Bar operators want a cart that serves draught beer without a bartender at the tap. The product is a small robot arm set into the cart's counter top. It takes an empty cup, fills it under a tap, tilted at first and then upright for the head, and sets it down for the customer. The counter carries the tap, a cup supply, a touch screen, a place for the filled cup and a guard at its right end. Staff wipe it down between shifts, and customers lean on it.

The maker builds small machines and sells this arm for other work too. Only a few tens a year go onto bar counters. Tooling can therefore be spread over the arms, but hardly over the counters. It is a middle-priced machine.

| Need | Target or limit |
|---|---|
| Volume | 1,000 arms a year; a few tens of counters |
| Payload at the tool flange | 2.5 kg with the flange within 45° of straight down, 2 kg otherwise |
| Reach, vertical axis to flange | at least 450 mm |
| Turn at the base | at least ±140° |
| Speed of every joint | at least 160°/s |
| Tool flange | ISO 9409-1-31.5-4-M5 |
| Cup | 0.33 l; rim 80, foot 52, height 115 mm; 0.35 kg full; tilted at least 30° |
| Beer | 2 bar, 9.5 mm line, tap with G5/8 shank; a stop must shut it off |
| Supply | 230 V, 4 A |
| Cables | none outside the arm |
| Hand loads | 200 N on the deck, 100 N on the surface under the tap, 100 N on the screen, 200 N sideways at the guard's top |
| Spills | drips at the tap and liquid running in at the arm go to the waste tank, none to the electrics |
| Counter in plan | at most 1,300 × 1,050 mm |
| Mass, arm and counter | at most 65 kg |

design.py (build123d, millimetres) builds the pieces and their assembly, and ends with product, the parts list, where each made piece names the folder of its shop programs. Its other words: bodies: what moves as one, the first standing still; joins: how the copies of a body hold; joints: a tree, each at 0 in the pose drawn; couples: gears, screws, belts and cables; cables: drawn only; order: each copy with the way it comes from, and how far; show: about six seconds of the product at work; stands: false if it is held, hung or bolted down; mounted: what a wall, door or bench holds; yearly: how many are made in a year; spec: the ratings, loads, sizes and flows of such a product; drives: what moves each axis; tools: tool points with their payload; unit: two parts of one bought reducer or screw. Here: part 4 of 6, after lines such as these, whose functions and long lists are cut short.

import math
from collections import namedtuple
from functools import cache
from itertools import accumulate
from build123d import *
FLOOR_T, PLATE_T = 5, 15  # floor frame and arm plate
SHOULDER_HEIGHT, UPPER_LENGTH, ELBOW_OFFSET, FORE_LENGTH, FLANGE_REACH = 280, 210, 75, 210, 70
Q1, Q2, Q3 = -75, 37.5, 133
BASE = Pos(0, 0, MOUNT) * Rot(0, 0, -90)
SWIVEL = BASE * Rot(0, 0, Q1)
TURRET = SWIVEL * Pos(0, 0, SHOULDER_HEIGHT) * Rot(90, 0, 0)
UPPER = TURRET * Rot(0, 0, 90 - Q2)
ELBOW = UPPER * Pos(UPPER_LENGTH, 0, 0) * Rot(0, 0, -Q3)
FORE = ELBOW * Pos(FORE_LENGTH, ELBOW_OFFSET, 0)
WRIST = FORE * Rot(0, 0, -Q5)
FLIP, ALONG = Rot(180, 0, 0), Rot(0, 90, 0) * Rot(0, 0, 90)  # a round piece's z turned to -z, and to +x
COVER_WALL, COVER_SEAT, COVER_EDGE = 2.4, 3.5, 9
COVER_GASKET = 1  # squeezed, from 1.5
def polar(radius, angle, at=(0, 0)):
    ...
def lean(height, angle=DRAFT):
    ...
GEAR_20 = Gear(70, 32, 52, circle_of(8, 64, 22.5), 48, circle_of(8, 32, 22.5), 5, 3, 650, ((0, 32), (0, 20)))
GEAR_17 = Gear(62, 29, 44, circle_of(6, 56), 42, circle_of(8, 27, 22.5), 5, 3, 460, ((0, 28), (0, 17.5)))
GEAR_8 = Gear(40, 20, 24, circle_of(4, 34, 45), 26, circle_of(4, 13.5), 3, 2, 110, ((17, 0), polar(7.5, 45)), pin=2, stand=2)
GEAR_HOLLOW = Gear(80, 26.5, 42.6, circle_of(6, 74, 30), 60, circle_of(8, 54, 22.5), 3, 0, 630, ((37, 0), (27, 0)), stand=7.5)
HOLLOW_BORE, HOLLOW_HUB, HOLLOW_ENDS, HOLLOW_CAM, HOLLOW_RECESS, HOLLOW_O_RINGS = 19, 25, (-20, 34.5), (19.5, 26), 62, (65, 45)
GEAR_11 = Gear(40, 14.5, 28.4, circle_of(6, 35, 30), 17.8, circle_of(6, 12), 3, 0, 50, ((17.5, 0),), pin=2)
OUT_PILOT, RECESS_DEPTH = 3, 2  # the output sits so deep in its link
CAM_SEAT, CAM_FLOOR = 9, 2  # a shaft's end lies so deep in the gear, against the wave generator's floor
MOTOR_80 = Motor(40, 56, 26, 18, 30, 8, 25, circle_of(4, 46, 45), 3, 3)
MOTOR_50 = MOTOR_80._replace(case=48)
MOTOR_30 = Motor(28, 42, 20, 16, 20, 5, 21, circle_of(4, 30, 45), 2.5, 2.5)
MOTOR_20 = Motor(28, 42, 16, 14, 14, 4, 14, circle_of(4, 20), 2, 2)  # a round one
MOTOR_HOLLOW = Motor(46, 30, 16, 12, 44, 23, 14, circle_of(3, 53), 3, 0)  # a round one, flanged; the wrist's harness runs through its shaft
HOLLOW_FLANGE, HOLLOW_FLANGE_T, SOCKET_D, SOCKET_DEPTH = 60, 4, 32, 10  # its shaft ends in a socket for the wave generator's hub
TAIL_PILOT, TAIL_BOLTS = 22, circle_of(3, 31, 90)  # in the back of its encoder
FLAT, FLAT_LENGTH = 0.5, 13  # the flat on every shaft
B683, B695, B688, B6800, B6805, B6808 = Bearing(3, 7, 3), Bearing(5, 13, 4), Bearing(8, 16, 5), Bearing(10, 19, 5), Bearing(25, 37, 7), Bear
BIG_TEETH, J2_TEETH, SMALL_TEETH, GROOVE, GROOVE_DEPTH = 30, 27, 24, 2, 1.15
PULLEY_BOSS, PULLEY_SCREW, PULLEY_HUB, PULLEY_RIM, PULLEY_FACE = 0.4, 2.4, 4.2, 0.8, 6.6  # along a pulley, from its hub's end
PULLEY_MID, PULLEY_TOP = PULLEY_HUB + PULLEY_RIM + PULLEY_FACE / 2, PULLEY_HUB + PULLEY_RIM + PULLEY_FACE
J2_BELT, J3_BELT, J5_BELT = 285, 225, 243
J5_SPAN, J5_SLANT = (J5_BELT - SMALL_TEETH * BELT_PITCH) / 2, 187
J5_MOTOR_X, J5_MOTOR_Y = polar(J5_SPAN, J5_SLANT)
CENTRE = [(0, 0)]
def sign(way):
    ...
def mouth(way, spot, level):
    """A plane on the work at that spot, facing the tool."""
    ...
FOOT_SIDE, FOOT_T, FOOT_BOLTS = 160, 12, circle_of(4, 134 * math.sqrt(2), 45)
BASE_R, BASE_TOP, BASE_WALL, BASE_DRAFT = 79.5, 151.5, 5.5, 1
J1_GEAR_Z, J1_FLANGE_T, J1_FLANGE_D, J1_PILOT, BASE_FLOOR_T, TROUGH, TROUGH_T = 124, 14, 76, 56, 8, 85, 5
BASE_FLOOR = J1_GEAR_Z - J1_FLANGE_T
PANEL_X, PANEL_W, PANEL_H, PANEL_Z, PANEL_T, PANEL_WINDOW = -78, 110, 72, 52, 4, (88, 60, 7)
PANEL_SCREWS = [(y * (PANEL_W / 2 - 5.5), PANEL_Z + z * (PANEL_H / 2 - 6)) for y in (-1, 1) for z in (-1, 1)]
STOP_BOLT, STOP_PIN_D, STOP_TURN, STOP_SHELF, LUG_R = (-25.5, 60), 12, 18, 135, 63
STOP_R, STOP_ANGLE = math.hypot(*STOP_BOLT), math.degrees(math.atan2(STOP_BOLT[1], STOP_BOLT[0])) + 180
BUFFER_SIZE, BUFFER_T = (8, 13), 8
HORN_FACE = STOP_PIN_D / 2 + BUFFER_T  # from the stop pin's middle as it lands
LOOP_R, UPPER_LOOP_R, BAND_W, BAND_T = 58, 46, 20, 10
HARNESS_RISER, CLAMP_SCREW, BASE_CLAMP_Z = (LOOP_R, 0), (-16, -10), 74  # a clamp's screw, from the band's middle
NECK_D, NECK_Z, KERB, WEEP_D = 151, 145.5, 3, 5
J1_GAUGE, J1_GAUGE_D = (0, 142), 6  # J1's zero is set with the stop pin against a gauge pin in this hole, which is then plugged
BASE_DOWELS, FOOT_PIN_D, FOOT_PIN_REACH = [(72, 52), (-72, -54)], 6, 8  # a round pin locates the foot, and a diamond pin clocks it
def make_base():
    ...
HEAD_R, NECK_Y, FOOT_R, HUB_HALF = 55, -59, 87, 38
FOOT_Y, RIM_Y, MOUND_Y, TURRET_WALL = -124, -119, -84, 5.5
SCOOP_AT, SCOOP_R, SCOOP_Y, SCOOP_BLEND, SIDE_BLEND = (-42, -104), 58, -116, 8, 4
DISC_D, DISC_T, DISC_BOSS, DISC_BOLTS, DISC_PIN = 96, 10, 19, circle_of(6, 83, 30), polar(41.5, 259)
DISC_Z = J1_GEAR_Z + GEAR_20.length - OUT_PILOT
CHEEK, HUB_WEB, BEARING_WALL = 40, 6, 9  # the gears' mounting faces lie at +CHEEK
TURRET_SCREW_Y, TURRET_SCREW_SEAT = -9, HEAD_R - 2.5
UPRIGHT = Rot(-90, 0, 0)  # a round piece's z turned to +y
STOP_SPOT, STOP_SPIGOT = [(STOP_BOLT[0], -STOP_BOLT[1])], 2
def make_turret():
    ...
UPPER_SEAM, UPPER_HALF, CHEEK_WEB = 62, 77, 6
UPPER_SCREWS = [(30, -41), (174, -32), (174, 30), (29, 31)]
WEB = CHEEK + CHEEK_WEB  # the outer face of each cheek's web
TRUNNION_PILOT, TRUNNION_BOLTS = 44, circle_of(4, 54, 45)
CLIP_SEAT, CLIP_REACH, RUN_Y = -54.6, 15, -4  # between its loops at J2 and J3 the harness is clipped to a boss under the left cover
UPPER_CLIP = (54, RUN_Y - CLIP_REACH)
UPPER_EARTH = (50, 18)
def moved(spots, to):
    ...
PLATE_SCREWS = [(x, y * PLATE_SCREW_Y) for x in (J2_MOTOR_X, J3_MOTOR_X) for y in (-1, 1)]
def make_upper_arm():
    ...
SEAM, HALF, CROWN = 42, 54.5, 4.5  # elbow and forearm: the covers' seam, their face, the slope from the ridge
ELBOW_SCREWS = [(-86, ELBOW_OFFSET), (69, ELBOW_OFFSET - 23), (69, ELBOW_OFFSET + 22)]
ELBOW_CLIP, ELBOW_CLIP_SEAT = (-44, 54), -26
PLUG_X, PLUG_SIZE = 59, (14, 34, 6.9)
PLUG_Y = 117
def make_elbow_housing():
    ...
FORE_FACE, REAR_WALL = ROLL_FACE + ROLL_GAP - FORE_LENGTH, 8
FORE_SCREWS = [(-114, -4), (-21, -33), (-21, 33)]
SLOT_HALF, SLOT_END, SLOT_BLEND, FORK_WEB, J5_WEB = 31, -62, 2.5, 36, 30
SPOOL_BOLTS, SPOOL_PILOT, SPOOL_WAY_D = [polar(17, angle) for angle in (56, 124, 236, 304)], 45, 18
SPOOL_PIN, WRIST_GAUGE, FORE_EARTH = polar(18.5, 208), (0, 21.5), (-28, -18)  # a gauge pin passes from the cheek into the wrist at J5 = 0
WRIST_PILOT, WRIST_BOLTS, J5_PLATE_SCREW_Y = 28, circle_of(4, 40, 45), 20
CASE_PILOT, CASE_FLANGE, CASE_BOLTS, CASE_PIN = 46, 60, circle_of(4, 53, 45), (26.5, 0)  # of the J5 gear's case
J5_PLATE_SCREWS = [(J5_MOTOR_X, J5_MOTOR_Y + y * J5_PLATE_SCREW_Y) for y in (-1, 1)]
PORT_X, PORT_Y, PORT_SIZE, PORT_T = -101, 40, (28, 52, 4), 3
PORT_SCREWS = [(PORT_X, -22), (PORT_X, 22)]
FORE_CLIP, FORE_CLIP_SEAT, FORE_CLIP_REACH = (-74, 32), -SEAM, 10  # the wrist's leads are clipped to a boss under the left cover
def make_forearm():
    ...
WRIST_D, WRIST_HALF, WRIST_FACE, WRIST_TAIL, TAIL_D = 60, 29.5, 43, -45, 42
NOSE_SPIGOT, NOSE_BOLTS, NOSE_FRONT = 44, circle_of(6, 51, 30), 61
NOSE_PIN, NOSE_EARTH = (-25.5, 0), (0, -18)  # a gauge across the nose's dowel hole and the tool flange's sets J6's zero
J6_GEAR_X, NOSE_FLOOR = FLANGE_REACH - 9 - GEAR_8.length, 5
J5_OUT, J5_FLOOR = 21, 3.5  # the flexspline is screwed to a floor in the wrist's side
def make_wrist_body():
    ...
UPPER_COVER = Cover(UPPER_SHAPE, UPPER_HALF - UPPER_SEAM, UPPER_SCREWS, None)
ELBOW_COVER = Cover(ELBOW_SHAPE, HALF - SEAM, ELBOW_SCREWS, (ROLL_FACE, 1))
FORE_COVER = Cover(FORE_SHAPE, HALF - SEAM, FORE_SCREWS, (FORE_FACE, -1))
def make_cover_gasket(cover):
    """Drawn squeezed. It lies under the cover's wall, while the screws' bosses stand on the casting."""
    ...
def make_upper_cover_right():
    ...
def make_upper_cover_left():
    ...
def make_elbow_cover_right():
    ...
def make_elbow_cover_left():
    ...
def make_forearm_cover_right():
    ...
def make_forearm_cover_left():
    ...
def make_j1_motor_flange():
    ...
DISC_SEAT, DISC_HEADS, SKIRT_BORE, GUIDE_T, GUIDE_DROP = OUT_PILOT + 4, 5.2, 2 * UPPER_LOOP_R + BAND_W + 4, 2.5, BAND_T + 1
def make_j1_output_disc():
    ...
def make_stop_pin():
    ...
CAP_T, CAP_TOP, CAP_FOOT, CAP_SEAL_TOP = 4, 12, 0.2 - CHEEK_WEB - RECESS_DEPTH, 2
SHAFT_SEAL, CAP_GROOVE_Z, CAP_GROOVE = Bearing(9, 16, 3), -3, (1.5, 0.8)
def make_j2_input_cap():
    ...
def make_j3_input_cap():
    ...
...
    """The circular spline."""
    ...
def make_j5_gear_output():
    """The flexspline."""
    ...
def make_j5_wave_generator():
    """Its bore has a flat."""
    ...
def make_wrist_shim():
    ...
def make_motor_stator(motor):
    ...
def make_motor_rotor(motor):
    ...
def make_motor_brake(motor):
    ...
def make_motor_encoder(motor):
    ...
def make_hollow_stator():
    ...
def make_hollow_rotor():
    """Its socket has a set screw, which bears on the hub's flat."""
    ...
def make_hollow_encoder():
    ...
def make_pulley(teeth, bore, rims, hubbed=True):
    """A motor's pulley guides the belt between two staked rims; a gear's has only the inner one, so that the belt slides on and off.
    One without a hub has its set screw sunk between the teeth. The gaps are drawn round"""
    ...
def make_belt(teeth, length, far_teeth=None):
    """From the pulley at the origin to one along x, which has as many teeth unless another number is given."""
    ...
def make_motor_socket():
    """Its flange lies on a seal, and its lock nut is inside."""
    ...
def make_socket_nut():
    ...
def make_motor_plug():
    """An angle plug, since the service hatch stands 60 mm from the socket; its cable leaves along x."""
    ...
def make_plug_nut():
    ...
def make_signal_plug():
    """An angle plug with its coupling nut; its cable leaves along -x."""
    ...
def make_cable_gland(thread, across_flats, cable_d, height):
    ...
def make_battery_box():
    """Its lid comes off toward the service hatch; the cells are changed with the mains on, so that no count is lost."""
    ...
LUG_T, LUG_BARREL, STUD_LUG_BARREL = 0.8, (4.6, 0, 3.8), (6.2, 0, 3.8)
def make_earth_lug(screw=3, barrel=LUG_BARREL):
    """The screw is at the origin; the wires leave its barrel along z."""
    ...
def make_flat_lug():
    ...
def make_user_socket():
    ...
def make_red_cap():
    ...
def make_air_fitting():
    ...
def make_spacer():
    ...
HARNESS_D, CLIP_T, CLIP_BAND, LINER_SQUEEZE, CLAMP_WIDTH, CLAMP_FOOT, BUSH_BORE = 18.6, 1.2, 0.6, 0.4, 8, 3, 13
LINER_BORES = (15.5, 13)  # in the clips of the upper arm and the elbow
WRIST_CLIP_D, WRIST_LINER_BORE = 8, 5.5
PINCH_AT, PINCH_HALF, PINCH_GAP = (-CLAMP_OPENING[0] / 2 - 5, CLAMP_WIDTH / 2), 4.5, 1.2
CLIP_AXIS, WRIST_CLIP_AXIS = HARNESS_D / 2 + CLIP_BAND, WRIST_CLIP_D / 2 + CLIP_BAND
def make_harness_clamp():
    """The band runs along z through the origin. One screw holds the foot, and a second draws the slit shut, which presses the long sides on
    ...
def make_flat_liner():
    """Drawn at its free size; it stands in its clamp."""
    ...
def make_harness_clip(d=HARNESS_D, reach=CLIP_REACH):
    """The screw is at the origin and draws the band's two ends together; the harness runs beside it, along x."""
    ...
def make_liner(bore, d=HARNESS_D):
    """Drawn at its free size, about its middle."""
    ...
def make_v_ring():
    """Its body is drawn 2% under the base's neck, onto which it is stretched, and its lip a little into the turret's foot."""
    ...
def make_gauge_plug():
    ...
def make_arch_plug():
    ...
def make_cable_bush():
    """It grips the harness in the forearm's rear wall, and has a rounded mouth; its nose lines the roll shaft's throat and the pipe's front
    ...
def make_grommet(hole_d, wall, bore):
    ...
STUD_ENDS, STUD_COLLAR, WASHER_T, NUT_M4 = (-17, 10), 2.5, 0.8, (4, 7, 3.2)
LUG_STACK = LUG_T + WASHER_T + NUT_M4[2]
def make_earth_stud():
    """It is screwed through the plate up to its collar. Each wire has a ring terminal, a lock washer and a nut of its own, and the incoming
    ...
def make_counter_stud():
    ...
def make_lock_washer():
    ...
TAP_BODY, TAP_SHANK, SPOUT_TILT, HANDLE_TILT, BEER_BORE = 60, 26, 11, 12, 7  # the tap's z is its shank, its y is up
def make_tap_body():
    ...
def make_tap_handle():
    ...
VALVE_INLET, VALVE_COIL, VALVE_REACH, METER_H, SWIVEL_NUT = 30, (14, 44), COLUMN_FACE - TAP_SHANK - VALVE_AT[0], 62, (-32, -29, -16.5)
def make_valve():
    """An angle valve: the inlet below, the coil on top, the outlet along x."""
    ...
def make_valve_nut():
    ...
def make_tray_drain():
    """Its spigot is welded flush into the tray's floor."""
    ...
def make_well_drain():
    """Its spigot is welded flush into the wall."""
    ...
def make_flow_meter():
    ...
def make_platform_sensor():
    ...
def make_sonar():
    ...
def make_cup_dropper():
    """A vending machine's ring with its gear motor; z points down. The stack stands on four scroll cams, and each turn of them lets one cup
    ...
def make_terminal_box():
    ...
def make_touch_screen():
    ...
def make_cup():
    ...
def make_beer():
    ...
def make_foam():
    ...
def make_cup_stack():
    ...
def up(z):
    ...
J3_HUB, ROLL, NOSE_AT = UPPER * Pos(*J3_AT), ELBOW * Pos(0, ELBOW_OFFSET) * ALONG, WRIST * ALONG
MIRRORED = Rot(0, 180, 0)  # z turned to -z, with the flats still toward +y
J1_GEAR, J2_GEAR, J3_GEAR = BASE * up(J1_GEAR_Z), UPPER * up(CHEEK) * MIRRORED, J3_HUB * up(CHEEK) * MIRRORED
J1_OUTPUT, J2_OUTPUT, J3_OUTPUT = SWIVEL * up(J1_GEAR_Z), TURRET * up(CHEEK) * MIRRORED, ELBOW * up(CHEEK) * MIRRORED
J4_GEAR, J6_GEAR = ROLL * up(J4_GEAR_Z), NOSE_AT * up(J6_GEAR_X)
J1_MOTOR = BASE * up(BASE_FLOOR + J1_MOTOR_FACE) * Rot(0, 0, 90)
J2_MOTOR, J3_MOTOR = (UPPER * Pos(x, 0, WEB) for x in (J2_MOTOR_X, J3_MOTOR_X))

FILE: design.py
J4_MOTOR, J5_MOTOR, J6_MOTOR = ROLL * up(SLEEVE_FLOOR) * Rot(0, 0, 180), FORE * Pos(J5_MOTOR_X, J5_MOTOR_Y, J5_WEB), NOSE_AT * up(NOSE_BACK) * Rot(0, 0, 180)
J2_CAP, J3_CAP = UPPER * up(WEB), J3_HUB * up(WEB)
BIG_PULLEYS = [place * up(CAP_TOP) for place in (J2_CAP, J2_MOTOR, J3_CAP, J3_MOTOR)]
SMALL_PULLEYS = [FORE * up(J5_PULLEY_Z), J5_MOTOR * up(J5_PULLEY_Z - J5_WEB)]
LOW_BEARINGS, HIGH_BEARINGS = ([cap * up(z) for cap in (J2_CAP, J3_CAP)] for z in (CAP_FOOT, CAP_TOP - B688.width))
HUB_BEARINGS = [*[link * up(-HUB_HALF) for link in (TURRET, ELBOW)], WRIST * up(WRIST_HALF - B6808.width)]
PANEL = BASE * Plane((PANEL_X - GASKET_SET, 0, PANEL_Z), x_dir=(0, -1, 0), z_dir=(-1, 0, 0)).location
BOARD = PANEL * Pos(0, BOARD_POSTS[0][1] - BOARD_HOLES[0][1], -BOARD_STAND - BOARD_T)
PORT = FORE * Pos(PORT_X, PORT_Y) * UPRIGHT
HAND = WRIST * Pos(FLANGE_REACH, 0)
CUP = HAND * Pos(CUP_X, CUP_RIM_Y) * UPRIGHT
GUARD = Plane((GUARD_FACE, 0, 0), x_dir=(0, 1, 0), z_dir=(1, 0, 0)).location
TAP = Plane((COLUMN_FACE, 0, TAP_Z), x_dir=(0, 1, 0), z_dir=(1, 0, 0)).location
TRAY, VALVE = Pos(*TRAY_AT, TRAY_TOP - TRAY_SIZE[2]), Pos(*VALVE_AT, TAP_Z)

METER = VALVE * up(-VALVE_INLET) * Rot(0, 0, 90) * FLIP
HATCH, MODULE_HATCH = (leg_plane(*skirt_legs(which)[k][:2]).location * Pos(*middle, SHEET_T / 2) for (which, k), middle in HATCHES.items())
TERMINAL, PLUG, SIGNAL_PLUG = MODULE_HATCH * FLIP, PANEL * Pos(*MAIN_SOCKET, PANEL_T), PANEL * Pos(*SIGNAL_SOCKET, PANEL_T)
WELL_FRONT, WELL_BACK = (leg_plane(*skirt_legs(which)[k][:2]).location for which, k in ROUND_HOLES)
WELL_TAIL, GLAND, SMALL_GLAND = (WELL_FRONT * Pos(*spot, side * SHEET_T / 2) * FLIP for spot, side in ((WELL_DRAIN, 1), (WELL_GLAND, -1), (SIGNAL_GLAND, -1)))
GAUGE_PLUG = BASE * mouth("-X", J1_GAUGE, lean(J1_GAUGE[1], BASE_DRAFT) + 0.4 - BASE_R).location
DECK_GROMMET = facet(LEFT, SHEET_T).location * Pos(*onto(LEFT, [TRAY_AT])[0])
DROPPER = Pos(*STACK_AT, DISPENSER_TOP - DISPENSER_T) * FLIP
WORLD = Location()
CLAMPS = [BASE * Pos(*HARNESS_RISER, BASE_CLAMP_Z) * FLIP, SWIVEL * Pos(UPPER_LOOP_R, 0, DISC_Z + DISC_T)]
CLIPS = [UPPER * Pos(*UPPER_CLIP, CLIP_SEAT) * MIRRORED, ELBOW * Pos(*ELBOW_CLIP, ELBOW_CLIP_SEAT) * MIRRORED]
LINERS = [clip * Pos(0, CLIP_REACH, CLIP_AXIS) * ALONG for clip in CLIPS]
WRIST_CLIP = FORE * Pos(*FORE_CLIP, FORE_CLIP_SEAT) * FLIP
WRIST_LINER = WRIST_CLIP * Pos(0, FORE_CLIP_REACH, WRIST_CLIP_AXIS) * ALONG
STUD, SKIRT_STUD = PANEL * Pos(*EARTH_STUD, PANEL_T), WELL_BACK * Pos(*COUNTER_STUD, SHEET_T / 2) * FLIP
STUD_LUGS = {"supply": STUD * up(-PANEL_T) * Rot(0, 0, 60) * FLIP, "links": STUD * up(-PANEL_T - LUG_STACK) * Rot(0, 0, -60) * FLIP, "bond": STUD * up(STUD_COLLAR) * Rot(0, 0, -110), "counter": SKIRT_STUD * up(SHEET_T)}
LUGS = {"turret": TURRET * up(CHEEK - GEAR_20.length - HUB_WEB) * Rot(0, 0, -90) * FLIP, "upper arm": UPPER * Pos(*UPPER_EARTH, -WEB) * FLIP, "elbow": ELBOW * up(CHEEK - GEAR_17.length - HUB_WEB) * Rot(0, 0, 135) * FLIP,
        "forearm": FORE * Pos(*FORE_EARTH, -FORK_WEB) * Rot(0, 0, 180) * FLIP, "wrist": NOSE_AT * Pos(*NOSE_EARTH, NOSE_BACK) * Rot(0, 0, 20) * FLIP}
LUG_KINDS = {"Earth lug": ("upper arm", "wrist"), "Flat earth lug": ("turret", "elbow", "forearm")}
LUG_COPIES = {link: f"{kind}-{k + 1}" for kind, links in LUG_KINDS.items() for k, link in enumerate(links)}
BUFFER_DROP = BUFFER_SIZE[1] / 2 + 0.5
BUFFERS = [BASE * Rot(0, 0, STOP_ANGLE + side * STOP_TURN) * Plane((STOP_R + 1, side * (lean(BUFFER_DROP) - HORN_FACE), BASE_TOP - BUFFER_DROP), x_dir=(1, 0, 0), z_dir=(0, side, lean(1))).location for side in (-1, 1)]
J4_CAM = J4_GEAR * Rot(0, 0, 180)


def rib_place(name):
    start, end, *_ = RIBS[name]
    return leg_plane(start, (end - start).normalized()).location * up(-SHEET_T / 2)


# ---------------------------------------------------------------- screws
def at(frame, way, spots, seat_at):
    return [frame * mouth(way, spot, seat_at).location for spot in spots]


def cover_screws(frame, spots, seam):
    return [place for way in ("+Z", "-Z") for place in at(frame, way, spots, sign(way) * (seam + COVER_SEAT))]


def set_screw(hub, shaft, z=PULLEY_SCREW):
    return at(hub, "+Y", [(0, z)], shaft / 2 - FLAT + 4)


def cam_screw(gear_place):
    return at(gear_place, "+Z", CENTRE, CAM_SEAT + CAM_FLOOR)


NUTS = at(GUARD, "-Z", DISPENSER_SCREWS, -DISPENSER_T) + at(GUARD, "-Z", CATCH_SCREWS, -CATCH_T)
# what they hold: (size, the body that carries them, their places). In the arm they are class 12.9, and go in with a sealing thread locker;
# the covers' screws go in without it, since it would crack the ABS, and have neutral silicone under their heads. The port plate is bedded in it too.
FIXINGS = {
    "column": ("Countersunk screw M5x12", "frame", at(WORLD, "-Z", COLUMN_SCREWS, 0)),
    "arm plate": ("Countersunk screw M5x12", "frame", at(WORLD, "-Z", ARM_PLATE_BOLTS, 0)),
    "foot": ("Screw M8x25", "frame", at(BASE, "+Z", FOOT_BOLTS, FOOT_T)),
    "terminal box": ("Button screw M4x8", "frame", at(MODULE_HATCH, "+Z", TERMINAL_SCREWS, SHEET_T)),
    "hatch": ("Button screw M4x5", "frame", at(HATCH, "+Z", HATCH_SCREWS, SHEET_T)),
    "module hatch": ("Button screw M4x5", "frame", at(MODULE_HATCH, "+Z", HATCH_SCREWS, SHEET_T)),
    "bracket": ("Button screw M4x10", "frame", at(WORLD, "+X", BRACKET_SCREWS, COLUMN_FACE + BRACKET_T)),
    "dropper": ("Button screw M4x10", "frame", at(DROPPER, "-Z", DROPPER_SCREWS, -DISPENSER_T)),
    "column cap": ("Button screw M4x8", "frame", at(WORLD, "+Y", moved(CAP_SCREWS, (COLUMN_X, COLUMN_TOP)), COLUMN_SIDE / 2)),
    "screen": ("Button screw M4x8", "frame", at(SCREEN, "-Z", SCREEN_SCREWS, -SCREEN_PLATE_T)),
    "guard": ("Button screw M5x25", "frame", at(GUARD, "+Z", GUARD_SCREWS, GUARD_T + GUARD_CLAMP_T)),
    "dispenser": ("Button screw M5x25", "frame", at(GUARD, "+Z", DISPENSER_SCREWS, GUARD_T)),
    "cup hook": ("Button screw M5x25", "frame", at(GUARD, "+Z", CATCH_SCREWS, GUARD_T)),
    "connector plate": ("Screw M4x12", "frame", at(BASE, "-X", PANEL_SCREWS, PANEL_X - GASKET_SET - PANEL_T)),
    "battery": ("Screw M3x6", "frame", at(PANEL, "+Z", BATTERY_SCREWS, PANEL_T + BATTERY_EAR)),
    "board": ("Screw M3x8", "frame", at(BOARD, "-Z", BOARD_HOLES, 0)),
    "base clamp": ("Screw M3x10", "frame", at(CLAMPS[0], "+Z", [CLAMP_SCREW], CLAMP_FOOT)),
    "base pinch": ("Screw M3x8", "frame", at(CLAMPS[0], "+Y", [PINCH_AT], PINCH_HALF)),
    "turret clamp": ("Screw M3x10", "turret", at(CLAMPS[1], "+Z", [CLAMP_SCREW], CLAMP_FOOT)),
    "turret pinch": ("Screw M3x8", "turret", at(CLAMPS[1], "+Y", [PINCH_AT], PINCH_HALF)),
    "upper clip": ("Screw M3x8", "upper arm", at(CLIPS[0], "+Z", CENTRE, CLIP_T)),
    "elbow clip": ("Screw M3x8", "elbow", at(CLIPS[1], "+Z", CENTRE, CLIP_T)),
    **{f"{link} earth": ("Screw M3x5", link, at(lug, "+Z", CENTRE, LUG_T)) for link, lug in LUGS.items()},
    "J1 motor": ("Screw M3x12", "frame", at(BASE * up(BASE_FLOOR), "+Z", MOTOR_80.bolts, 4)),
    "J1 cam": ("Screw M3x8", "J1 rotor", cam_screw(J1_GEAR)),
    "J1 gear": ("Screw M3x30", "frame", at(BASE, "-Z", GEAR_20.bolts, BASE_FLOOR - BASE_FLOOR_T)),
    "J1 output": ("Screw M5x12", "turret", at(SWIVEL, "+Z", GEAR_20.out_bolts, DISC_Z + DISC_SEAT)),
    "turret": ("Screw M5x14", "turret", at(SWIVEL, "-Z", DISC_BOLTS, DISC_Z + DISC_HEADS)),
    "stop bolt": ("Button screw M8x20", "turret", at(TURRET, "+Y", STOP_SPOT, SCOOP_Y - 1)),
    "plug": ("Button screw M3x5", "turret", at(TURRET, "+X", [(TURRET_SCREW_Y, 0)], TURRET_SCREW_SEAT)),
    "J2 output": ("Screw M5x16", "turret", at(TURRET, "-Z", GEAR_20.out_bolts, CHEEK - GEAR_20.length - HUB_WEB)),
    "J2 cam": ("Screw M3x8", "J2 input", cam_screw(J2_GEAR)),
    "J2 gear": ("Screw M3x16", "upper arm", at(J2_CAP, "+Z", GEAR_20.bolts, CAP_T)),
    "J2 trunnion": ("Screw M3x10", "upper arm", at(UPPER, "-Z", TRUNNION_BOLTS, -WEB - TRUNNION_T)),
    "J2 input pulley": ("Set screw M3x4", "J2 input", set_screw(BIG_PULLEYS[0], MOTOR_80.shaft)),
    "J2 motor pulley": ("Set screw M3x4", "J2 rotor", set_screw(BIG_PULLEYS[1], MOTOR_80.shaft)),
    "J2 motor": ("Screw M3x8", "upper arm", at(J2_MOTOR, "+Z", MOTOR_80.bolts, MOTOR_PLATE_T)),
    "J2 motor plate": ("Screw M4x10", "upper arm", at(UPPER, "+Z", PLATE_SCREWS[:2], WEB + MOTOR_PLATE_T)),
    "J3 output": ("Screw M5x16", "elbow", at(ELBOW, "-Z", GEAR_17.out_bolts, CHEEK - GEAR_17.length - HUB_WEB)),
    "J3 cam": ("Screw M3x8", "J3 input", cam_screw(J3_GEAR)),
    "J3 gear": ("Screw M3x16", "upper arm", at(J3_CAP, "+Z", GEAR_17.bolts, CAP_T)),
    "J3 trunnion": ("Screw M3x10", "upper arm", at(J3_HUB, "-Z", TRUNNION_BOLTS, -WEB - TRUNNION_T)),
    "J3 input pulley": ("Set screw M3x4", "J3 input", set_screw(BIG_PULLEYS[2], MOTOR_80.shaft)),
    "J3 motor pulley": ("Set screw M3x4", "J3 rotor", set_screw(BIG_PULLEYS[3], MOTOR_80.shaft)),
    "J3 motor": ("Screw M3x8", "upper arm", at(J3_MOTOR, "+Z", MOTOR_80.bolts, MOTOR_PLATE_T)),
    "J3 motor plate": ("Screw M4x10", "upper arm", at(UPPER, "+Z", PLATE_SCREWS[2:], WEB + MOTOR_PLATE_T)),
    "upper covers": ("Screw M3x8", "upper arm", cover_screws(UPPER, UPPER_SCREWS, UPPER_SEAM)),
    "J4 motor": ("Screw M3x10", "elbow", at(J4_MOTOR, "-Z", MOTOR_HOLLOW.bolts, -HOLLOW_FLANGE_T)),
    "J4 cam": ("Set screw M3x4", "J4 rotor", set_screw(J4_CAM, HOLLOW_HUB, HOLLOW_ENDS[0] + SOCKET_DEPTH / 2)),
    "J4 gear": ("Screw M3x30", "elbow", at(J4_GEAR, "+Z", GEAR_HOLLOW.bolts, GEAR_HOLLOW.length - GEAR_HOLLOW.stand)),
    "pipe bush": ("Screw M2.5x8", "elbow", at(J4_MOTOR, "-Z", TAIL_BOLTS, MOTOR_BACK - SLEEVE_FLOOR - BUSH_FLANGE_T)),
    "elbow covers": ("Screw M3x8", "elbow", cover_screws(ELBOW, ELBOW_SCREWS, SEAM)),
    "J4 output": ("Screw M3x12", "forearm", at(ROLL, "+Z", GEAR_HOLLOW.out_bolts, SPOOL_SEAT)),
    "forearm": ("Screw M4x14", "forearm", at(FORE, "+X", SPOOL_BOLTS, FORE_FACE + REAR_WALL)),
    "J5 case": ("Screw M3x8", "forearm", at(FORE, "+Z", CASE_BOLTS, CASE_TOP)),
    "J5 gear": ("Screw M2.5x14", "forearm", at(FORE, "+Z", GEAR_11.bolts, CASE_TOP)),
    "J5 trunnion": ("Screw M3x8", "forearm", at(FORE, "-Z", WRIST_BOLTS, -FORK_WEB - WRIST_TRUNNION_T)),
    "J5 input pulley": ("Set screw M3x4", "J5 input", set_screw(SMALL_PULLEYS[0], MOTOR_30.shaft, PULLEY_MID)),
    "J5 motor pulley": ("Set screw M3x4", "J5 rotor", set_screw(SMALL_PULLEYS[1], MOTOR_30.shaft)),
    "J5 motor": ("Screw M2.5x8", "forearm", at(J5_MOTOR, "+Z", MOTOR_30.bolts, MOTOR_PLATE_T)),
    "J5 motor plate": ("Screw M3x8", "forearm", at(FORE, "+Z", J5_PLATE_SCREWS, J5_WEB + MOTOR_PLATE_T)),
    "port plate": ("Screw M2.5x8", "forearm", at(FORE, "+Y", PORT_SCREWS, PORT_Y + PORT_T)),
    "wrist clip": ("Screw M3x8", "forearm", at(WRIST_CLIP, "+Z", CENTRE, CLIP_T)),
    "forearm covers": ("Screw M3x8", "forearm", cover_screws(FORE, FORE_SCREWS, SEAM)),
    "J5 output": ("Screw M3x10", "wrist", at(WRIST, "-Z", GEAR_11.out_bolts, J5_OUT - J5_FLOOR)),
    "J6 motor": ("Screw M2x6", "wrist", at(NOSE_AT, "+Z", MOTOR_20.bolts, J6_GEAR_X - 2.2)),
    "J6 cam": ("Screw M2x6", "J6 rotor", cam_screw(J6_GEAR)),
    "J6 gear": ("Screw M2.5x10", "wrist", at(NOSE_AT, "-Z", GEAR_8.bolts, NOSE_BACK)),
    "nose": ("Screw M3x20", "wrist", at(NOSE_AT, "+Z", NOSE_BOLTS, NOSE_SEAT)),
    "J6 output": ("Screw M3x8", "hand", at(NOSE_AT, "+Z", GEAR_8.out_bolts, J6_OUT + 3)),
    "fork": ("Screw M5x20", "hand", at(HAND, "+X", TOOL_BOLTS, FORK_SEAT)),
}
STANDARD = {"Screw": "ISO4762", "Button screw": "ISO7380", "Countersunk screw": "ISO10642", "Set screw": "ISO4026"}


def screw_size(size):
    kind, _, thread = size.rpartition(" M")
    d, length = map(float, thread.split("x"))
    return STANDARD[kind], d, length


def screws(size):
    return [place * make_screw(*screw_size(size)) for name, _, places in FIXINGS.values() if name == size for place in places]


def screw_copies(fixing):
    """The names of one fixing's screws."""
    size, _, places = FIXINGS[fixing]
    before = sum(len(others) for name, _, others in list(FIXINGS.values())[: list(FIXINGS).index(fixing)] if name == size)
    return [f"{size}-{before + k + 1}" for k in range(len(places))]


# what they clock: (size, the body that carries it, the piece that it is pressed into, its place)
DOWELS = {
    "J1 gear": ("3x24", "frame", "J1 motor flange", BASE * Pos(*GEAR_20.pins[0], BASE_FLOOR - 5)),
    "J1 output": ("3x10", "turret", "J1 output disc", SWIVEL * Pos(*GEAR_20.pins[1], DISC_Z + OUT_PILOT - 5)),
    "turret": ("3x10", "turret", "J1 output disc", SWIVEL * Pos(*DISC_PIN, DISC_Z + DISC_T - 5)),
    "J2 output": ("3x10", "turret", "Turret", TURRET * Pos(*GEAR_20.pins[1], CHEEK - GEAR_20.length - 5)),
    "J2 gear": ("3x16", "upper arm", "J2 input cap", J2_CAP * Pos(*GEAR_20.pins[0], CAP_T - 16)),
    "J3 output": ("3x10", "elbow", "Elbow housing", ELBOW * Pos(*GEAR_17.pins[1], CHEEK - GEAR_17.length - 5)),
    "J3 gear": ("3x16", "upper arm", "J3 input cap", J3_CAP * Pos(*GEAR_17.pins[0], CAP_T - 16)),
    "J4 output": ("3x10", "forearm", "Roll shaft", ROLL * Pos(*GEAR_HOLLOW.pins[1], J4_OUT - 5)),
    "forearm": ("3x8", "forearm", "Roll shaft", ROLL * Pos(*SPOOL_PIN, SPOOL_TOP - 4)),
    "J5 case": ("3x8", "forearm", "Forearm", FORE * Pos(*CASE_PIN, SLOT_HALF)),
    "nose": ("3x8", "wrist", "Wrist body", NOSE_AT * Pos(*NOSE_PIN, WRIST_FACE - 4)),
    "J6 output": ("2x6", "hand", "Tool flange", NOSE_AT * Pos(*GEAR_8.pins[1], J6_OUT - 3)),
    "fork": ("5x10", "hand", "Tool flange", NOSE_AT * Pos(*TOOL_DOWEL[0], FLANGE_REACH - TOOL_DOWEL_DEPTH)),
    "foot": ("6x16", "frame", "Arm plate", BASE * Pos(*BASE_DOWELS[0], -FOOT_PIN_REACH)),
}
# Diamond pins clock the rest. Their lands lie across the line to the pilot or the round pin, and so take up an error in that distance
DIAMOND_PINS = {
    "Diamond pin 2-1": (DIAMOND_2, "forearm", "J5 gear case", FORE * Pos(*GEAR_11.pins[0], SPLINE_SEAT)),
    "Diamond pin 2-2": (DIAMOND_2, "wrist", "Wrist nose", NOSE_AT * Pos(*GEAR_8.pins[0], J6_GEAR_X)),
    "Diamond pin 3-1": (DIAMOND_3, "elbow", "Roll sleeve", ROLL * Pos(*GEAR_HOLLOW.pins[0], J4_GEAR_Z)),
    "Diamond pin 6-1": (DIAMOND_6, "frame", "Arm plate", BASE * Plane(BASE_DOWELS[1], x_dir=Vector(BASE_DOWELS[0]) - Vector(BASE_DOWELS[1]), z_dir=(0, 0, 1)).location),
}


def diamond_pins(size):
    return [place * make_diamond_pin(size) for kind, *_, place in DIAMOND_PINS.values() if kind == size]


def dowels(size):
    return [place * make_dowel(*map(int, size.split("x"))) for name, *_, place in DOWELS.values() if name == size]


def dowel_copy(clocked):
    size = DOWELS[clocked][0]
    return f"Dowel {size}-{[key for key, dowel in DOWELS.items() if dowel[0] == size].index(clocked) + 1}"


if __name__ == "__main__":
    assembly = Compound(children=[
        WORLD * make_floor_frame(),  # Floor frame-1
        up(FLOOR_T) * make_arm_plate(),  # Arm plate-1
        WORLD * make_skirt_left(),  # Skirt left-1
        WORLD * make_skirt_right(),  # Skirt right-1
        WORLD * make_skirt_rear(),  # Skirt rear-1
        WORLD * make_well_wall(),  # Well wall-1
        WELL_FLOOR * make_well_floor(),  # Well floor-1
        WELL_TAIL * make_well_drain(),  # Well drain-1

        HATCH * make_service_hatch(),  # Service hatch-1
        MODULE_HATCH * make_module_hatch(),  # Module hatch-1
        *[place * make_clinch_nut() for hatch in (HATCH, MODULE_HATCH) for place in at(hatch, "-Z", HATCH_SCREWS, -SHEET_T)],  # Clinch nut M4
        rib_place("Hip rib") * make_hip_rib(),  # Hip rib-1
        rib_place("Left rib") * make_left_rib(),  # Left rib-1
        rib_place("Screen rib") * make_screen_rib(),  # Screen rib-1
        rib_place("Middle rib") * make_middle_rib(),  # Middle rib-1
        rib_place("Platform rib") * make_platform_rib(),  # Platform rib-1
        rib_place("Right rib") * make_right_rib(),  # Right rib-1
        facet(LEFT, SHEET_T).location * make_deck_left(),  # Deck left-1
        facet(RIGHT, SHEET_T).location * make_deck_right(),  # Deck right-1
        facet(TOP, SHEET_T + CARRIER_T).location * make_cap_carrier(),  # Cap carrier-1
        facet(TOP, SHEET_T).location * make_deck_cap_front(),  # Deck cap front-1
        facet(TOP, SHEET_T).location * make_deck_cap_rear(),  # Deck cap rear-1
        Pos(COLUMN_X, 0) * make_column(),  # Column-1
        Pos(COLUMN_X, 0, FLOOR_T) * make_column_foot(),  # Column foot-1
        Pos(COLUMN_X, 0, COLUMN_TOP) * make_column_cap(),  # Column cap-1
        TAP * Pos(0, -TAP_Z, -COLUMN_WALL - BACKING_T) * make_column_backing(),  # Column backing-1
        TAP * make_tap_body(),  # Tap body-1
        TAP * up(84) * Rot(-HANDLE_TILT, 0, 0) * up(27) * make_tap_handle(),  # Tap handle-1
        TAP * up(-COLUMN_WALL - BACKING_T - 8) * make_nut(TAP_THREAD, 30, 8),  # Tap nut-1
        VALVE * make_valve(),  # Beer valve-1
        TAP * make_valve_nut(),  # Valve nut-1
        METER * make_flow_meter(),  # Flow meter-1
        Pos(COLUMN_FACE + BRACKET_SIZE[0], 0, BRACKET_TOP) * MIRRORED * make_tray_bracket(),  # Tray bracket-1
        TRAY * make_drip_tray(),  # Drip tray-1
        TRAY * make_tray_drain(),  # Tray drain-1
        TRAY * up(-BRACKET_T - 5) * make_nut(16, 24, 5),  # Drain nut-1
        DECK_GROMMET * make_grommet(DRAIN_GROMMET, SHEET_T, 18),  # Deck grommet-1
        TRAY * up(TRAY_SIZE[2]) * FLIP * make_drip_grid(),  # Drip grid-1
        PLATFORM * make_platform(),  # Platform-1
        PLATFORM * make_platform_sensor(),  # Platform sensor-1
        SCREEN * make_screen_stand(),  # Screen stand-1
        SCREEN * up(-SCREEN_PLATE_T) * make_screen_plate(),  # Screen plate-1
        SCREEN * make_touch_screen(),  # Touch screen-1
        TERMINAL * make_terminal_box(),  # Terminal box-1
        GUARD * up(-GUARD_PLATE_T) * make_guard_plate(),  # Guard plate-1
        GUARD * make_guard(),  # Guard-1
        GUARD * up(GUARD_T) * make_guard_clamp(),  # Guard clamp-1
        GUARD * Pos(*SONAR_AT, GUARD_T) * make_sonar(),  # Cup sensor-1
        GUARD * Pos(*SONAR_AT, -4) * make_nut(18, 24, 4),  # Sensor nut-1
        DISPENSER * make_dispenser_housing(),  # Dispenser housing-1
        DROPPER * make_cup_dropper(),  # Cup dropper-1
        Pos(*STACK_AT, DISPENSER_TOP - DISPENSER_T + 2.4) * make_cup_stack(),  # Cup stack-1
        Pos(*STACK_AT, CATCH_Z) * FLIP * make_cup_hook(),  # Cup hook-1
        *[place * make_nut(5, 8, 4.7) for place in NUTS],  # Nut M5
        BASE * make_base(),  # Base-1
        *[place * make_stop_buffer() for place in BUFFERS],  # Stop buffer
        BASE * up(NECK_Z) * make_v_ring(),  # V-ring-1
        GAUGE_PLUG * make_gauge_plug(),  # Gauge plug-1
        PANEL * up(-GASKET_T) * make_plate_gasket(),  # Plate gasket-1
        PANEL * make_connector_plate(),  # Connector plate-1
        PLUG * make_motor_socket(),  # Motor socket-1
        PLUG * make_motor_plug(),  # Motor plug-1
        PLUG * make_plug_nut(),  # Plug nut-1
        PLUG * up(-PANEL_T) * FLIP * make_socket_nut(),  # Socket nut-1
        SIGNAL_PLUG * make_user_socket(),  # Signal socket-1
        SIGNAL_PLUG * make_signal_plug(),  # Signal plug-1
        GLAND * make_cable_gland(GLAND_THREAD, 29, CONTROLLER_CABLE, 24),  # Cable gland-1
        GLAND * up(-SHEET_T) * FLIP * make_nut(GLAND_THREAD, 29, 4),  # Gland nut-1
        SMALL_GLAND * make_cable_gland(SIGNAL_THREAD, 15, SIGNAL_CABLE, 18),  # Signal gland-1
        SMALL_GLAND * up(-SHEET_T) * FLIP * make_nut(SIGNAL_THREAD, 15, 3),  # Signal gland nut-1
        PANEL * Pos(*BATTERY_AT, PANEL_T) * make_battery_box(),  # Battery box-1
        *[LUGS[link] * make_earth_lug() for link in LUG_KINDS["Earth lug"]],  # Earth lug
        *[LUGS[link] * make_flat_lug() for link in LUG_KINDS["Flat earth lug"]],  # Flat earth lug
        *[place * make_user_socket() for place in (PANEL * Pos(*USER_SOCKET, PANEL_T), PORT * up(PORT_T))],  # User socket
        *[place * make_air_fitting() for place in at(PANEL, "+Z", AIR_INLETS, PANEL_T) + at(PORT, "+Z", AIR_PORTS, PORT_T)],  # Air fitting
        *[place * make_spacer() for place in at(PANEL, "-Z", BOARD_POSTS, 0)],  # Board spacer
        STUD * make_earth_stud(),  # Earth stud-1
        SKIRT_STUD * make_counter_stud(),  # Counter stud-1
        *[place * make_earth_lug(4, STUD_LUG_BARREL) for place in STUD_LUGS.values()],  # Stud lug
        *[place * up(LUG_T) * make_lock_washer() for place in STUD_LUGS.values()],  # Lock washer
        *[place * up(LUG_T + WASHER_T) * make_nut(*NUT_M4) for place in STUD_LUGS.values()],  # Nut M4
        *[place * make_harness_clamp() for place in CLAMPS],  # Harness clamp
        *[place * make_harness_clip() for place in CLIPS],  # Harness clip
        *[place * make_flat_liner() for place in CLAMPS],  # Liner flat
        LINERS[0] * make_liner(LINER_BORES[0]),  # Liner large-1
        LINERS[1] * make_liner(LINER_BORES[1]),  # Liner small-1
        WRIST_CLIP * make_harness_clip(WRIST_CLIP_D, FORE_CLIP_REACH),  # Wrist clip-1
        WRIST_LINER * make_liner(WRIST_LINER_BORE, WRIST_CLIP_D),  # Wrist liner-1
        ROLL * make_cable_bush(),  # Cable bush-1
        *[place * make_arch_plug() for place in at(FORE, "+X", SPOOL_BOLTS, SLOT_END)],  # Arch plug
        Pos(COLUMN_FACE - COLUMN_WALL, 0, COLUMN_WAY) * ALONG * make_grommet(GROMMET_HOLE, COLUMN_WALL, 11),  # Column grommet-1
        Pos(GUARD_X - SKIRT_INSET - SHEET_T / 2, *CABLE_WAY) * ALONG * make_grommet(GROMMET_HOLE, SHEET_T, 11),  # Skirt grommet-1
        BOARD * make_backup_board(),  # Backup board-1
        BASE * up(BASE_FLOOR) * make_j1_motor_flange(),  # J1 motor flange-1
        *[place * make_motor_stator(MOTOR_80) for place in (J1_MOTOR, J2_MOTOR)],  # Motor 80 W stator
        *[place * make_motor_rotor(MOTOR_80) for place in (J1_MOTOR, J2_MOTOR)],  # Motor 80 W rotor
        *[place * make_motor_brake(MOTOR_80) for place in (J1_MOTOR, J2_MOTOR)],  # Motor 80 W brake
        *[place * make_motor_encoder(MOTOR_80) for place in (J1_MOTOR, J2_MOTOR)],  # Motor 80 W encoder
        J1_GEAR * make_gear_housing(GEAR_20),  # J1 gear housing-1
        J1_GEAR * make_gear_seal(GEAR_20),  # J1 gear seal-1
        J1_OUTPUT * make_gear_output(GEAR_20),  # J1 gear output-1
        J1_GEAR * Rot(0, 0, 90) * make_wave_generator(GEAR_20, MOTOR_80.shaft),  # J1 wave generator-1
        *[place * up(0.3) * make_o_ring(o_ring_bore(GEAR_20)) for place in (J1_GEAR, J2_GEAR)],  # O-ring 55x1
        SWIVEL * up(DISC_Z) * make_j1_output_disc(),  # J1 output disc-1
        TURRET * make_turret(),  # Turret-1
        TURRET * Pos(0, FOOT_Y) * UPRIGHT * Pos(*STOP_BOLT) * make_stop_pin(),  # Stop pin-1
        J2_GEAR * make_gear_housing(GEAR_20),  # J2 gear housing-1
        J2_GEAR * make_gear_seal(GEAR_20),  # J2 gear seal-1
        J2_OUTPUT * make_gear_output(GEAR_20),  # J2 gear output-1
        J2_GEAR * make_wave_generator(GEAR_20, MOTOR_80.shaft),  # J2 wave generator-1
        *[place * make_outer_ring(B6808) for place in HUB_BEARINGS],  # Bearing 6808 outer ring
        *[place * make_inner_ring(B6808) for place in HUB_BEARINGS],  # Bearing 6808 inner ring
        UPPER * make_upper_arm(),  # Upper arm-1
        *[hub * up(-WEB) * make_trunnion() for hub in (UPPER, J3_HUB)],  # Trunnion
        J2_CAP * make_j2_input_cap(),  # J2 input cap-1
        J3_CAP * make_j3_input_cap(),  # J3 input cap-1
        J2_CAP * up(CAP_GROOVE_Z) * make_o_ring(GEAR_20.recess - 2, 0.4),  # O-ring 50x1-1
        J3_CAP * up(CAP_GROOVE_Z) * make_o_ring(GEAR_17.recess - 2, 0.4),  # O-ring 42x1-1
        *[cap * up(CAP_SEAL_TOP - SHAFT_SEAL.width) * make_shaft_seal(SHAFT_SEAL) for cap in (J2_CAP, J3_CAP)],  # Shaft seal
        *[place * make_outer_ring(B6800) for place in LOW_BEARINGS],  # Bearing 6800 outer ring
        *[place * make_inner_ring(B6800) for place in LOW_BEARINGS],  # Bearing 6800 inner ring
        *[place * make_outer_ring(B688) for place in HIGH_BEARINGS],  # Bearing 688 outer ring
        *[place * make_inner_ring(B688) for place in HIGH_BEARINGS],  # Bearing 688 inner ring
        *[place * make_input_shaft() for place in (J2_CAP, J3_CAP)],  # Input shaft
        *[place * make_pulley(BIG_TEETH, MOTOR_80.shaft, 1) for place in BIG_PULLEYS[::2]],  # Input pulley 30
        BIG_PULLEYS[1] * make_pulley(J2_TEETH, MOTOR_80.shaft, 2),  # Pulley 27-1
        BIG_PULLEYS[3] * make_pulley(BIG_TEETH, MOTOR_80.shaft, 2),  # Pulley 30-1
        *[place * make_motor_plate() for place in (J2_MOTOR, J3_MOTOR)],  # Motor plate
        BIG_PULLEYS[0] * up(PULLEY_MID) * make_belt(BIG_TEETH, J2_BELT, J2_TEETH),  # J2 belt-1
        BIG_PULLEYS[3] * up(PULLEY_MID) * make_belt(BIG_TEETH, J3_BELT),  # J3 belt-1
        J3_MOTOR * make_motor_stator(MOTOR_50),  # Motor 50 W stator-1
        J3_MOTOR * make_motor_rotor(MOTOR_50),  # Motor 50 W rotor-1
        J3_MOTOR * make_motor_brake(MOTOR_50),  # Motor 50 W brake-1
        J3_MOTOR * make_motor_encoder(MOTOR_50),  # Motor 50 W encoder-1
        UPPER * up(UPPER_SEAM) * make_upper_cover_right(),  # Upper cover right-1
        UPPER * up(-UPPER_SEAM) * make_upper_cover_left(),  # Upper cover left-1
        *[UPPER * up(z) * make_cover_gasket(UPPER_COVER) for z in (UPPER_SEAM, -UPPER_SEAM - COVER_GASKET)],  # Upper gasket
        J3_GEAR * make_gear_housing(GEAR_17),  # J3 gear housing-1
        J3_GEAR * make_gear_seal(GEAR_17),  # J3 gear seal-1
        J3_OUTPUT * make_gear_output(GEAR_17),  # J3 gear output-1
        J3_GEAR * make_wave_generator(GEAR_17, MOTOR_80.shaft),  # J3 wave generator-1
        J3_GEAR * up(0.3) * make_o_ring(o_ring_bore(GEAR_17)),  # O-ring 47x1-1
        ELBOW * make_elbow_housing(),  # Elbow housing-1
        ELBOW * Pos(PLUG_X, PLUG_Y) * UPRIGHT * make_oval_plate(),  # Oval plate-1
        ELBOW * up(SEAM) * make_elbow_cover_right(),  # Elbow cover right-1
        ELBOW * up(-SEAM) * make_elbow_cover_left(),  # Elbow cover left-1
        *[ELBOW * up(z) * make_cover_gasket(ELBOW_COVER) for z in (SEAM, -SEAM - COVER_GASKET)],  # Elbow gasket
        ROLL * make_roll_sleeve(),  # Roll sleeve-1
        J4_MOTOR * make_hollow_stator(),  # Hollow motor 30 W stator-1
        J4_MOTOR * make_hollow_rotor(),  # Hollow motor 30 W rotor-1
        J4_MOTOR * make_motor_brake(MOTOR_HOLLOW),  # Hollow motor 30 W brake-1
        J4_MOTOR * make_hollow_encoder(),  # Hollow motor 30 W encoder-1
        J4_GEAR * make_j4_gear_housing(),  # J4 gear housing-1
        J4_GEAR * make_gear_seal(GEAR_HOLLOW),  # J4 gear seal-1
        J4_GEAR * make_j4_gear_output(),  # J4 gear output-1
        J4_CAM * make_hollow_wave_generator(),  # J4 wave generator-1
        J4_GEAR * up(0.3) * make_o_ring(HOLLOW_O_RINGS[0]),  # O-ring 65x1-1
        ROLL * up(J4_OUT - 0.3) * make_o_ring(HOLLOW_O_RINGS[1]),  # O-ring 45x1-1
        ROLL * make_roll_shaft(),  # Roll shaft-1
        ROLL * up(HUB_SEAL_Z) * make_shaft_seal(HUB_SEAL),  # J4 hub seal-1
        ROLL * make_cable_pipe(),  # Cable pipe-1
        ROLL * make_pipe_bush(),  # Pipe bush-1
        FORE * make_forearm(),  # Forearm-1
        FORE * up(SEAM) * make_forearm_cover_right(),  # Forearm cover right-1
        FORE * up(-SEAM) * make_forearm_cover_left(),  # Forearm cover left-1
        *[FORE * up(z) * make_cover_gasket(FORE_COVER) for z in (SEAM, -SEAM - COVER_GASKET)],  # Forearm gasket
        PORT * make_port_plate(),  # Port plate-1
        *[place * make_red_cap() for place in (PANEL * Pos(*USER_SOCKET, PANEL_T), PORT * up(PORT_T))],  # Socket cap
        J5_MOTOR * make_motor_stator(MOTOR_30),  # Motor 30 W stator-1
        J5_MOTOR * make_motor_rotor(MOTOR_30),  # Motor 30 W rotor-1
        J5_MOTOR * make_motor_brake(MOTOR_30),  # Motor 30 W brake-1
        J5_MOTOR * make_motor_encoder(MOTOR_30),  # Motor 30 W encoder-1
        J5_MOTOR * make_j5_motor_plate(),  # J5 motor plate-1
        SMALL_PULLEYS[0] * make_pulley(SMALL_TEETH, MOTOR_30.shaft, 1, False),  # Input pulley 24-1
        SMALL_PULLEYS[1] * make_pulley(SMALL_TEETH, MOTOR_30.shaft, 2),  # Pulley 24-1
        SMALL_PULLEYS[0] * up(PULLEY_MID) * Rot(0, 0, J5_SLANT) * make_belt(SMALL_TEETH, J5_BELT),  # J5 belt-1
        FORE * make_j5_gear_case(),  # J5 gear case-1
        FORE * make_j5_gear_housing(),  # J5 gear housing-1
        WRIST * make_j5_gear_output(),  # J5 gear output-1
        FORE * make_j5_wave_generator(),  # J5 wave generator-1
        WRIST * make_j5_clamp_ring(),  # J5 clamp ring-1
        FORE * make_j5_input_cap(),  # J5 input cap-1
        FORE * up(J5_GROOVE_Z) * make_o_ring(J5_CAP_D - 2, 0.4),  # O-ring 40x1-1
        FORE * up(SPLINE_TOP) * make_shaft_seal(J5_SEAL),  # J5 shaft seal-1
        FORE * make_j5_input_shaft(),  # J5 input shaft-1
        FORE * up(J5_BEARING_Z) * make_outer_ring(B695),  # Bearing 695 outer ring-1
        FORE * up(J5_BEARING_Z) * make_inner_ring(B695),  # Bearing 695 inner ring-1

        FORE * up(J5_TIP) * make_outer_ring(B683),  # Bearing 683 outer ring-1
        FORE * up(J5_TIP) * make_inner_ring(B683),  # Bearing 683 inner ring-1
        FORE * up(-WRIST_HALF - END_FLOAT) * make_wrist_shim(),  # Wrist shim-1
        FORE * up(-FORK_WEB) * make_wrist_trunnion(),  # Wrist trunnion-1
        WRIST * up(-WRIST_HALF) * make_outer_ring(B6805),  # Bearing 6805 outer ring-1
        WRIST * up(-WRIST_HALF) * make_inner_ring(B6805),  # Bearing 6805 inner ring-1
        WRIST * make_wrist_body(),  # Wrist body-1
        NOSE_AT * make_wrist_nose(),  # Wrist nose-1
        J6_MOTOR * make_motor_stator(MOTOR_20),  # Motor 20 W stator-1
        J6_MOTOR * make_motor_rotor(MOTOR_20),  # Motor 20 W rotor-1
        J6_MOTOR * make_motor_brake(MOTOR_20),  # Motor 20 W brake-1
        J6_MOTOR * make_motor_encoder(MOTOR_20),  # Motor 20 W encoder-1
        J6_GEAR * make_gear_housing(GEAR_8),  # J6 gear housing-1
        J6_GEAR * make_gear_seal(GEAR_8),  # J6 gear seal-1
        J6_GEAR * make_gear_output(GEAR_8),  # J6 gear output-1
        J6_GEAR * Rot(0, 0, 180) * make_wave_generator(GEAR_8, MOTOR_20.shaft),  # J6 wave generator-1
        J6_GEAR * up(0.3) * make_o_ring(o_ring_bore(GEAR_8)),  # O-ring 27x1-1
        NOSE_AT * make_tool_flange(),  # Tool flange-1
        HAND * make_cup_fork(),  # Cup fork-1
        CUP * make_cup(),  # Cup-1
        CUP * make_beer(),  # Beer-1
        CUP * make_foam(),  # Foam-1
        *dowels("2x6"),  # Dowel 2x6
        *dowels("3x8"),  # Dowel 3x8
        *dowels("3x10"),  # Dowel 3x10
        *dowels("3x16"),  # Dowel 3x16
        *dowels("3x24"),  # Dowel 3x24
        *dowels("5x10"),  # Dowel 5x10
        *dowels("6x16"),  # Dowel 6x16
        *diamond_pins(DIAMOND_2),  # Diamond pin 2
        *diamond_pins(DIAMOND_3),  # Diamond pin 3
        *diamond_pins(DIAMOND_6),  # Diamond pin 6
        *screws("Button screw M3x5"),  # Button screw M3x5
        *screws("Button screw M4x5"),  # Button screw M4x5
        *screws("Button screw M4x8"),  # Button screw M4x8
        *screws("Button screw M4x10"),  # Button screw M4x10
        *screws("Button screw M5x25"),  # Button screw M5x25
        *screws("Button screw M8x20"),  # Button screw M8x20
        *screws("Countersunk screw M5x12"),  # Countersunk screw M5x12
        *screws("Screw M2x6"),  # Screw M2x6
        *screws("Screw M2.5x8"),  # Screw M2.5x8
        *screws("Screw M2.5x10"),  # Screw M2.5x10
        *screws("Screw M2.5x14"),  # Screw M2.5x14
        *screws("Screw M3x5"),  # Screw M3x5
        *screws("Screw M3x6"),  # Screw M3x6
        *screws("Screw M3x8"),  # Screw M3x8
        *screws("Screw M3x10"),  # Screw M3x10
        *screws("Screw M3x12"),  # Screw M3x12
        *screws("Screw M3x16"),  # Screw M3x16
        *screws("Screw M3x20"),  # Screw M3x20
        *screws("Screw M3x30"),  # Screw M3x30
        *screws("Screw M4x10"),  # Screw M4x10
        *screws("Screw M4x12"),  # Screw M4x12
        *screws("Screw M4x14"),  # Screw M4x14
        *screws("Screw M5x12"),  # Screw M5x12
        *screws("Screw M5x14"),  # Screw M5x14
        *screws("Screw M5x16"),  # Screw M5x16
        *screws("Screw M5x20"),  # Screw M5x20
        *screws("Screw M8x25"),  # Screw M8x25
        *screws("Set screw M3x4"),  # Set screw M3x4
    ])


# ---------------------------------------------------------------- cables
def where(frame, *local):
    return (frame * Pos(*local)).position


def toward(frame, *local):
    return where(frame, *local) - frame.position


def numbers(vector):
    return [round(v, 3) for v in vector]


def bent(corners, radius):
    """(body, place, heading) along a run through corners (body, place), each bent to that radius or to what its legs allow."""
    corners = [corners[0], *[b for a, b, c in zip(corners, corners[1:], corners[2:]) if (b[1] - a[1]).get_angle(c[1] - b[1]) > 0.1], corners[-1]]
    legs = [b[1] - a[1] for a, b in zip(corners, corners[1:])]
    turns = [0, *(math.tan(math.radians(a.get_angle(b)) / 2) for a, b in zip(legs, legs[1:])), 0]
    run = [(*corners[0], legs[0].normalized())]
    for k, (body, place) in enumerate(corners[1:-1], 1):
        a, b = legs[k - 1].normalized(), legs[k].normalized()
        back = turns[k] * min(radius, *(legs[j].length / (turns[j] + turns[j + 1]) for j in (k - 1, k)))
        middle = place + (b - a).normalized() * back * (math.hypot(1, turns[k]) - 1) / turns[k]
        run += [(body, place - a * back, a), *[(body, middle, (a + b).normalized())] * (turns[k] > 0.5), (body, place + b * back, b)]
    run.append((*corners[-1], legs[-1].normalized()))
    return [stop for stop, after in zip(run, run[1:]) if (after[1] - stop[1]).length > 2] + run[-1:]


def on(body, frame, *spots):
    return [(body, where(frame, *spot)) for spot in spots]


def divided(run, step=12):
    """The same run of arcs and straights, with its stops at most a step apart."""
    out = []
    for (body, a, heading), (_, b, after) in zip(run, run[1:]):
        edge = Edge.make_line(a, b) if heading.get_angle(b - a) < 0.1 else Edge.make_tangent_arc(a, heading, b)
        count = math.ceil(edge.length / step)
        out += [(body, edge @ (k / count), edge % (k / count)) for k in range(count)]
    return out + run[-1:]


def traced(curve, start, end, step):
    """The stops along a curve that gives (body, place) for an angle."""
    count = round(abs(end - start) / step)
    angles, nudge = [start + (end - start) * k / count for k in range(count + 1)], math.copysign(0.01, end - start)
    return [(*curve(angle), (curve(angle + nudge)[1] - curve(angle - nudge)[1]).normalized()) for angle in angles]


def backward(run):
    return [(body, place, -heading) for body, place, heading in reversed(run)]


# One harness of greased high-flex PTFE strands runs from the base to the forearm. It rolls round J1 as a band, and crosses J2, J3 and J4 in slack loops.
# Its leads are torsion cables with served screens, rated for 360 degrees a metre each way
LEAD_D, TUBE_D, EARTH_D = 3, 4, 2
# Five strands of 4 mm and twice five of 3 mm lie round the earth wire. Each layer: its radius and first angle there, and its depth in the band from the row of tubes.
Layer = namedtuple("Layer", "r angle depth")
LAYERS = (Layer(3.45, 9, 0), Layer(5.65, 189, 3.5), Layer(6.95, 81, 6.5), Layer(0, 0, 5))
# The band is loosely laced in three rows. The thick strands lie on the trough's floor and under the disc, so they are outermost in the bend.
LOOP_LOW, LOOP_HIGH, TUBE_ROW = TROUGH + TUBE_D / 2 + 0.1, DISC_Z - TUBE_D / 2 - 0.1, (BAND_T - TUBE_D) / 2
LOOP_TURN = 150 + Q1 * UPPER_LOOP_R / (LOOP_R + UPPER_LOOP_R)  # where the rolling bend leaves floor and disc
LOOP_EASE, LEG_HUMP, LEG_LANDING, LEG_BEND = 12, 9, 50, 17


def in_band(layer, k):
    """A strand's place in the band: outward from its middle, and in from the row of tubes."""
    order = sorted(range(5), key=lambda j: in_bundle(layer, j)[0])
    return TUBE_D * (order.index(k) - 2 if LAYERS[layer].r else 0.5), LAYERS[layer].depth


def in_bundle(layer, k, turn=0):
    return polar(LAYERS[layer].r, LAYERS[layer].angle + 72 * k + turn)


def band_leg(body, frame, r, clamp_z, level, depth, end):
    """One strand through its clamp, over the edge of the cable way, and on round J1 as far as an angle."""
    rise, out = math.copysign(1, level - clamp_z), []
    corners = [(TUBE_ROW, clamp_z), (TUBE_ROW, level + rise * LEG_HUMP), (r * math.radians(LEG_LANDING), level), (r * math.radians(end), level)]
    for _, place, heading in divided(bent([(body, Vector(0, *corner)) for corner in corners], LEG_BEND)):
        place += Vector(0, -heading.Z, heading.Y) * rise * depth
        section = frame * Rot(0, 0, math.degrees(place.Y / r))
        out.append((body, where(section, r, 0, place.Z), toward(section, *heading)))
    return out


def rolling_bend(across, depth):
    """One strand from the floor up to the disc. The band lies on the cone between its two legs, and its bend eases into each."""
    half = math.hypot(LOOP_HIGH - LOOP_LOW - 2 * depth, LOOP_R - UPPER_LOOP_R) / 2
    cone, radius = math.asin((LOOP_R - UPPER_LOOP_R) / 2 / half), half - LOOP_EASE / 5
    apex = ((LOOP_R + UPPER_LOOP_R) / 2 + across) / math.sin(cone)

    def curve(angle):
        c, s = polar(1, angle)
        ahead, down = radius * s + LOOP_EASE * (s - 2 * s**3 / 3 + s**5 / 5), apex + radius * c + LOOP_EASE * c**5 / 5
        slant, turn = math.hypot(ahead, down), math.degrees(math.atan2(ahead, down)) / math.sin(cone)
        return "frame" if angle < 91 else "turret", where(BASE, *polar(slant * math.sin(cone), LOOP_TURN + turn), (LOOP_LOW + LOOP_HIGH) / 2 + (apex - slant) * math.cos(cone))

    return traced(curve, 0, 180, 15)


def band_strand(across, depth):
    lower = band_leg("frame", BASE, LOOP_R + across, BASE_CLAMP_Z - CLAMP_WIDTH, LOOP_LOW, depth, LOOP_TURN)
    upper = band_leg("turret", SWIVEL, UPPER_LOOP_R + across, DISC_Z + DISC_T + CLAMP_WIDTH, LOOP_HIGH, depth, LOOP_TURN - Q1)
    return lower[:-1] + rolling_bend(across, depth) + backward(upper[1:-1])


# J2's loop lies free from the disc's clamp to the upper arm's clip: a turn in the turret's head, through the trunnion, and a turn round it under the left cover.
# J3's lies free from there to the elbow's clip: along the arm, through the trunnion, and a turn and a half in the elbow's hub.
RUN_Z, CLIP_Y, CLIP_Z, TAIL_X = CLIP_SEAT - CLIP_AXIS, ELBOW_CLIP[1] + CLIP_REACH, ELBOW_CLIP_SEAT - CLIP_AXIS, MOUTH_Z - 28
IN_UPPER_CLIP, IN_ELBOW_CLIP = on("upper arm", UPPER, (UPPER_CLIP[0], RUN_Y, RUN_Z)), on("elbow", ELBOW, (ELBOW_CLIP[0], CLIP_Y, CLIP_Z))
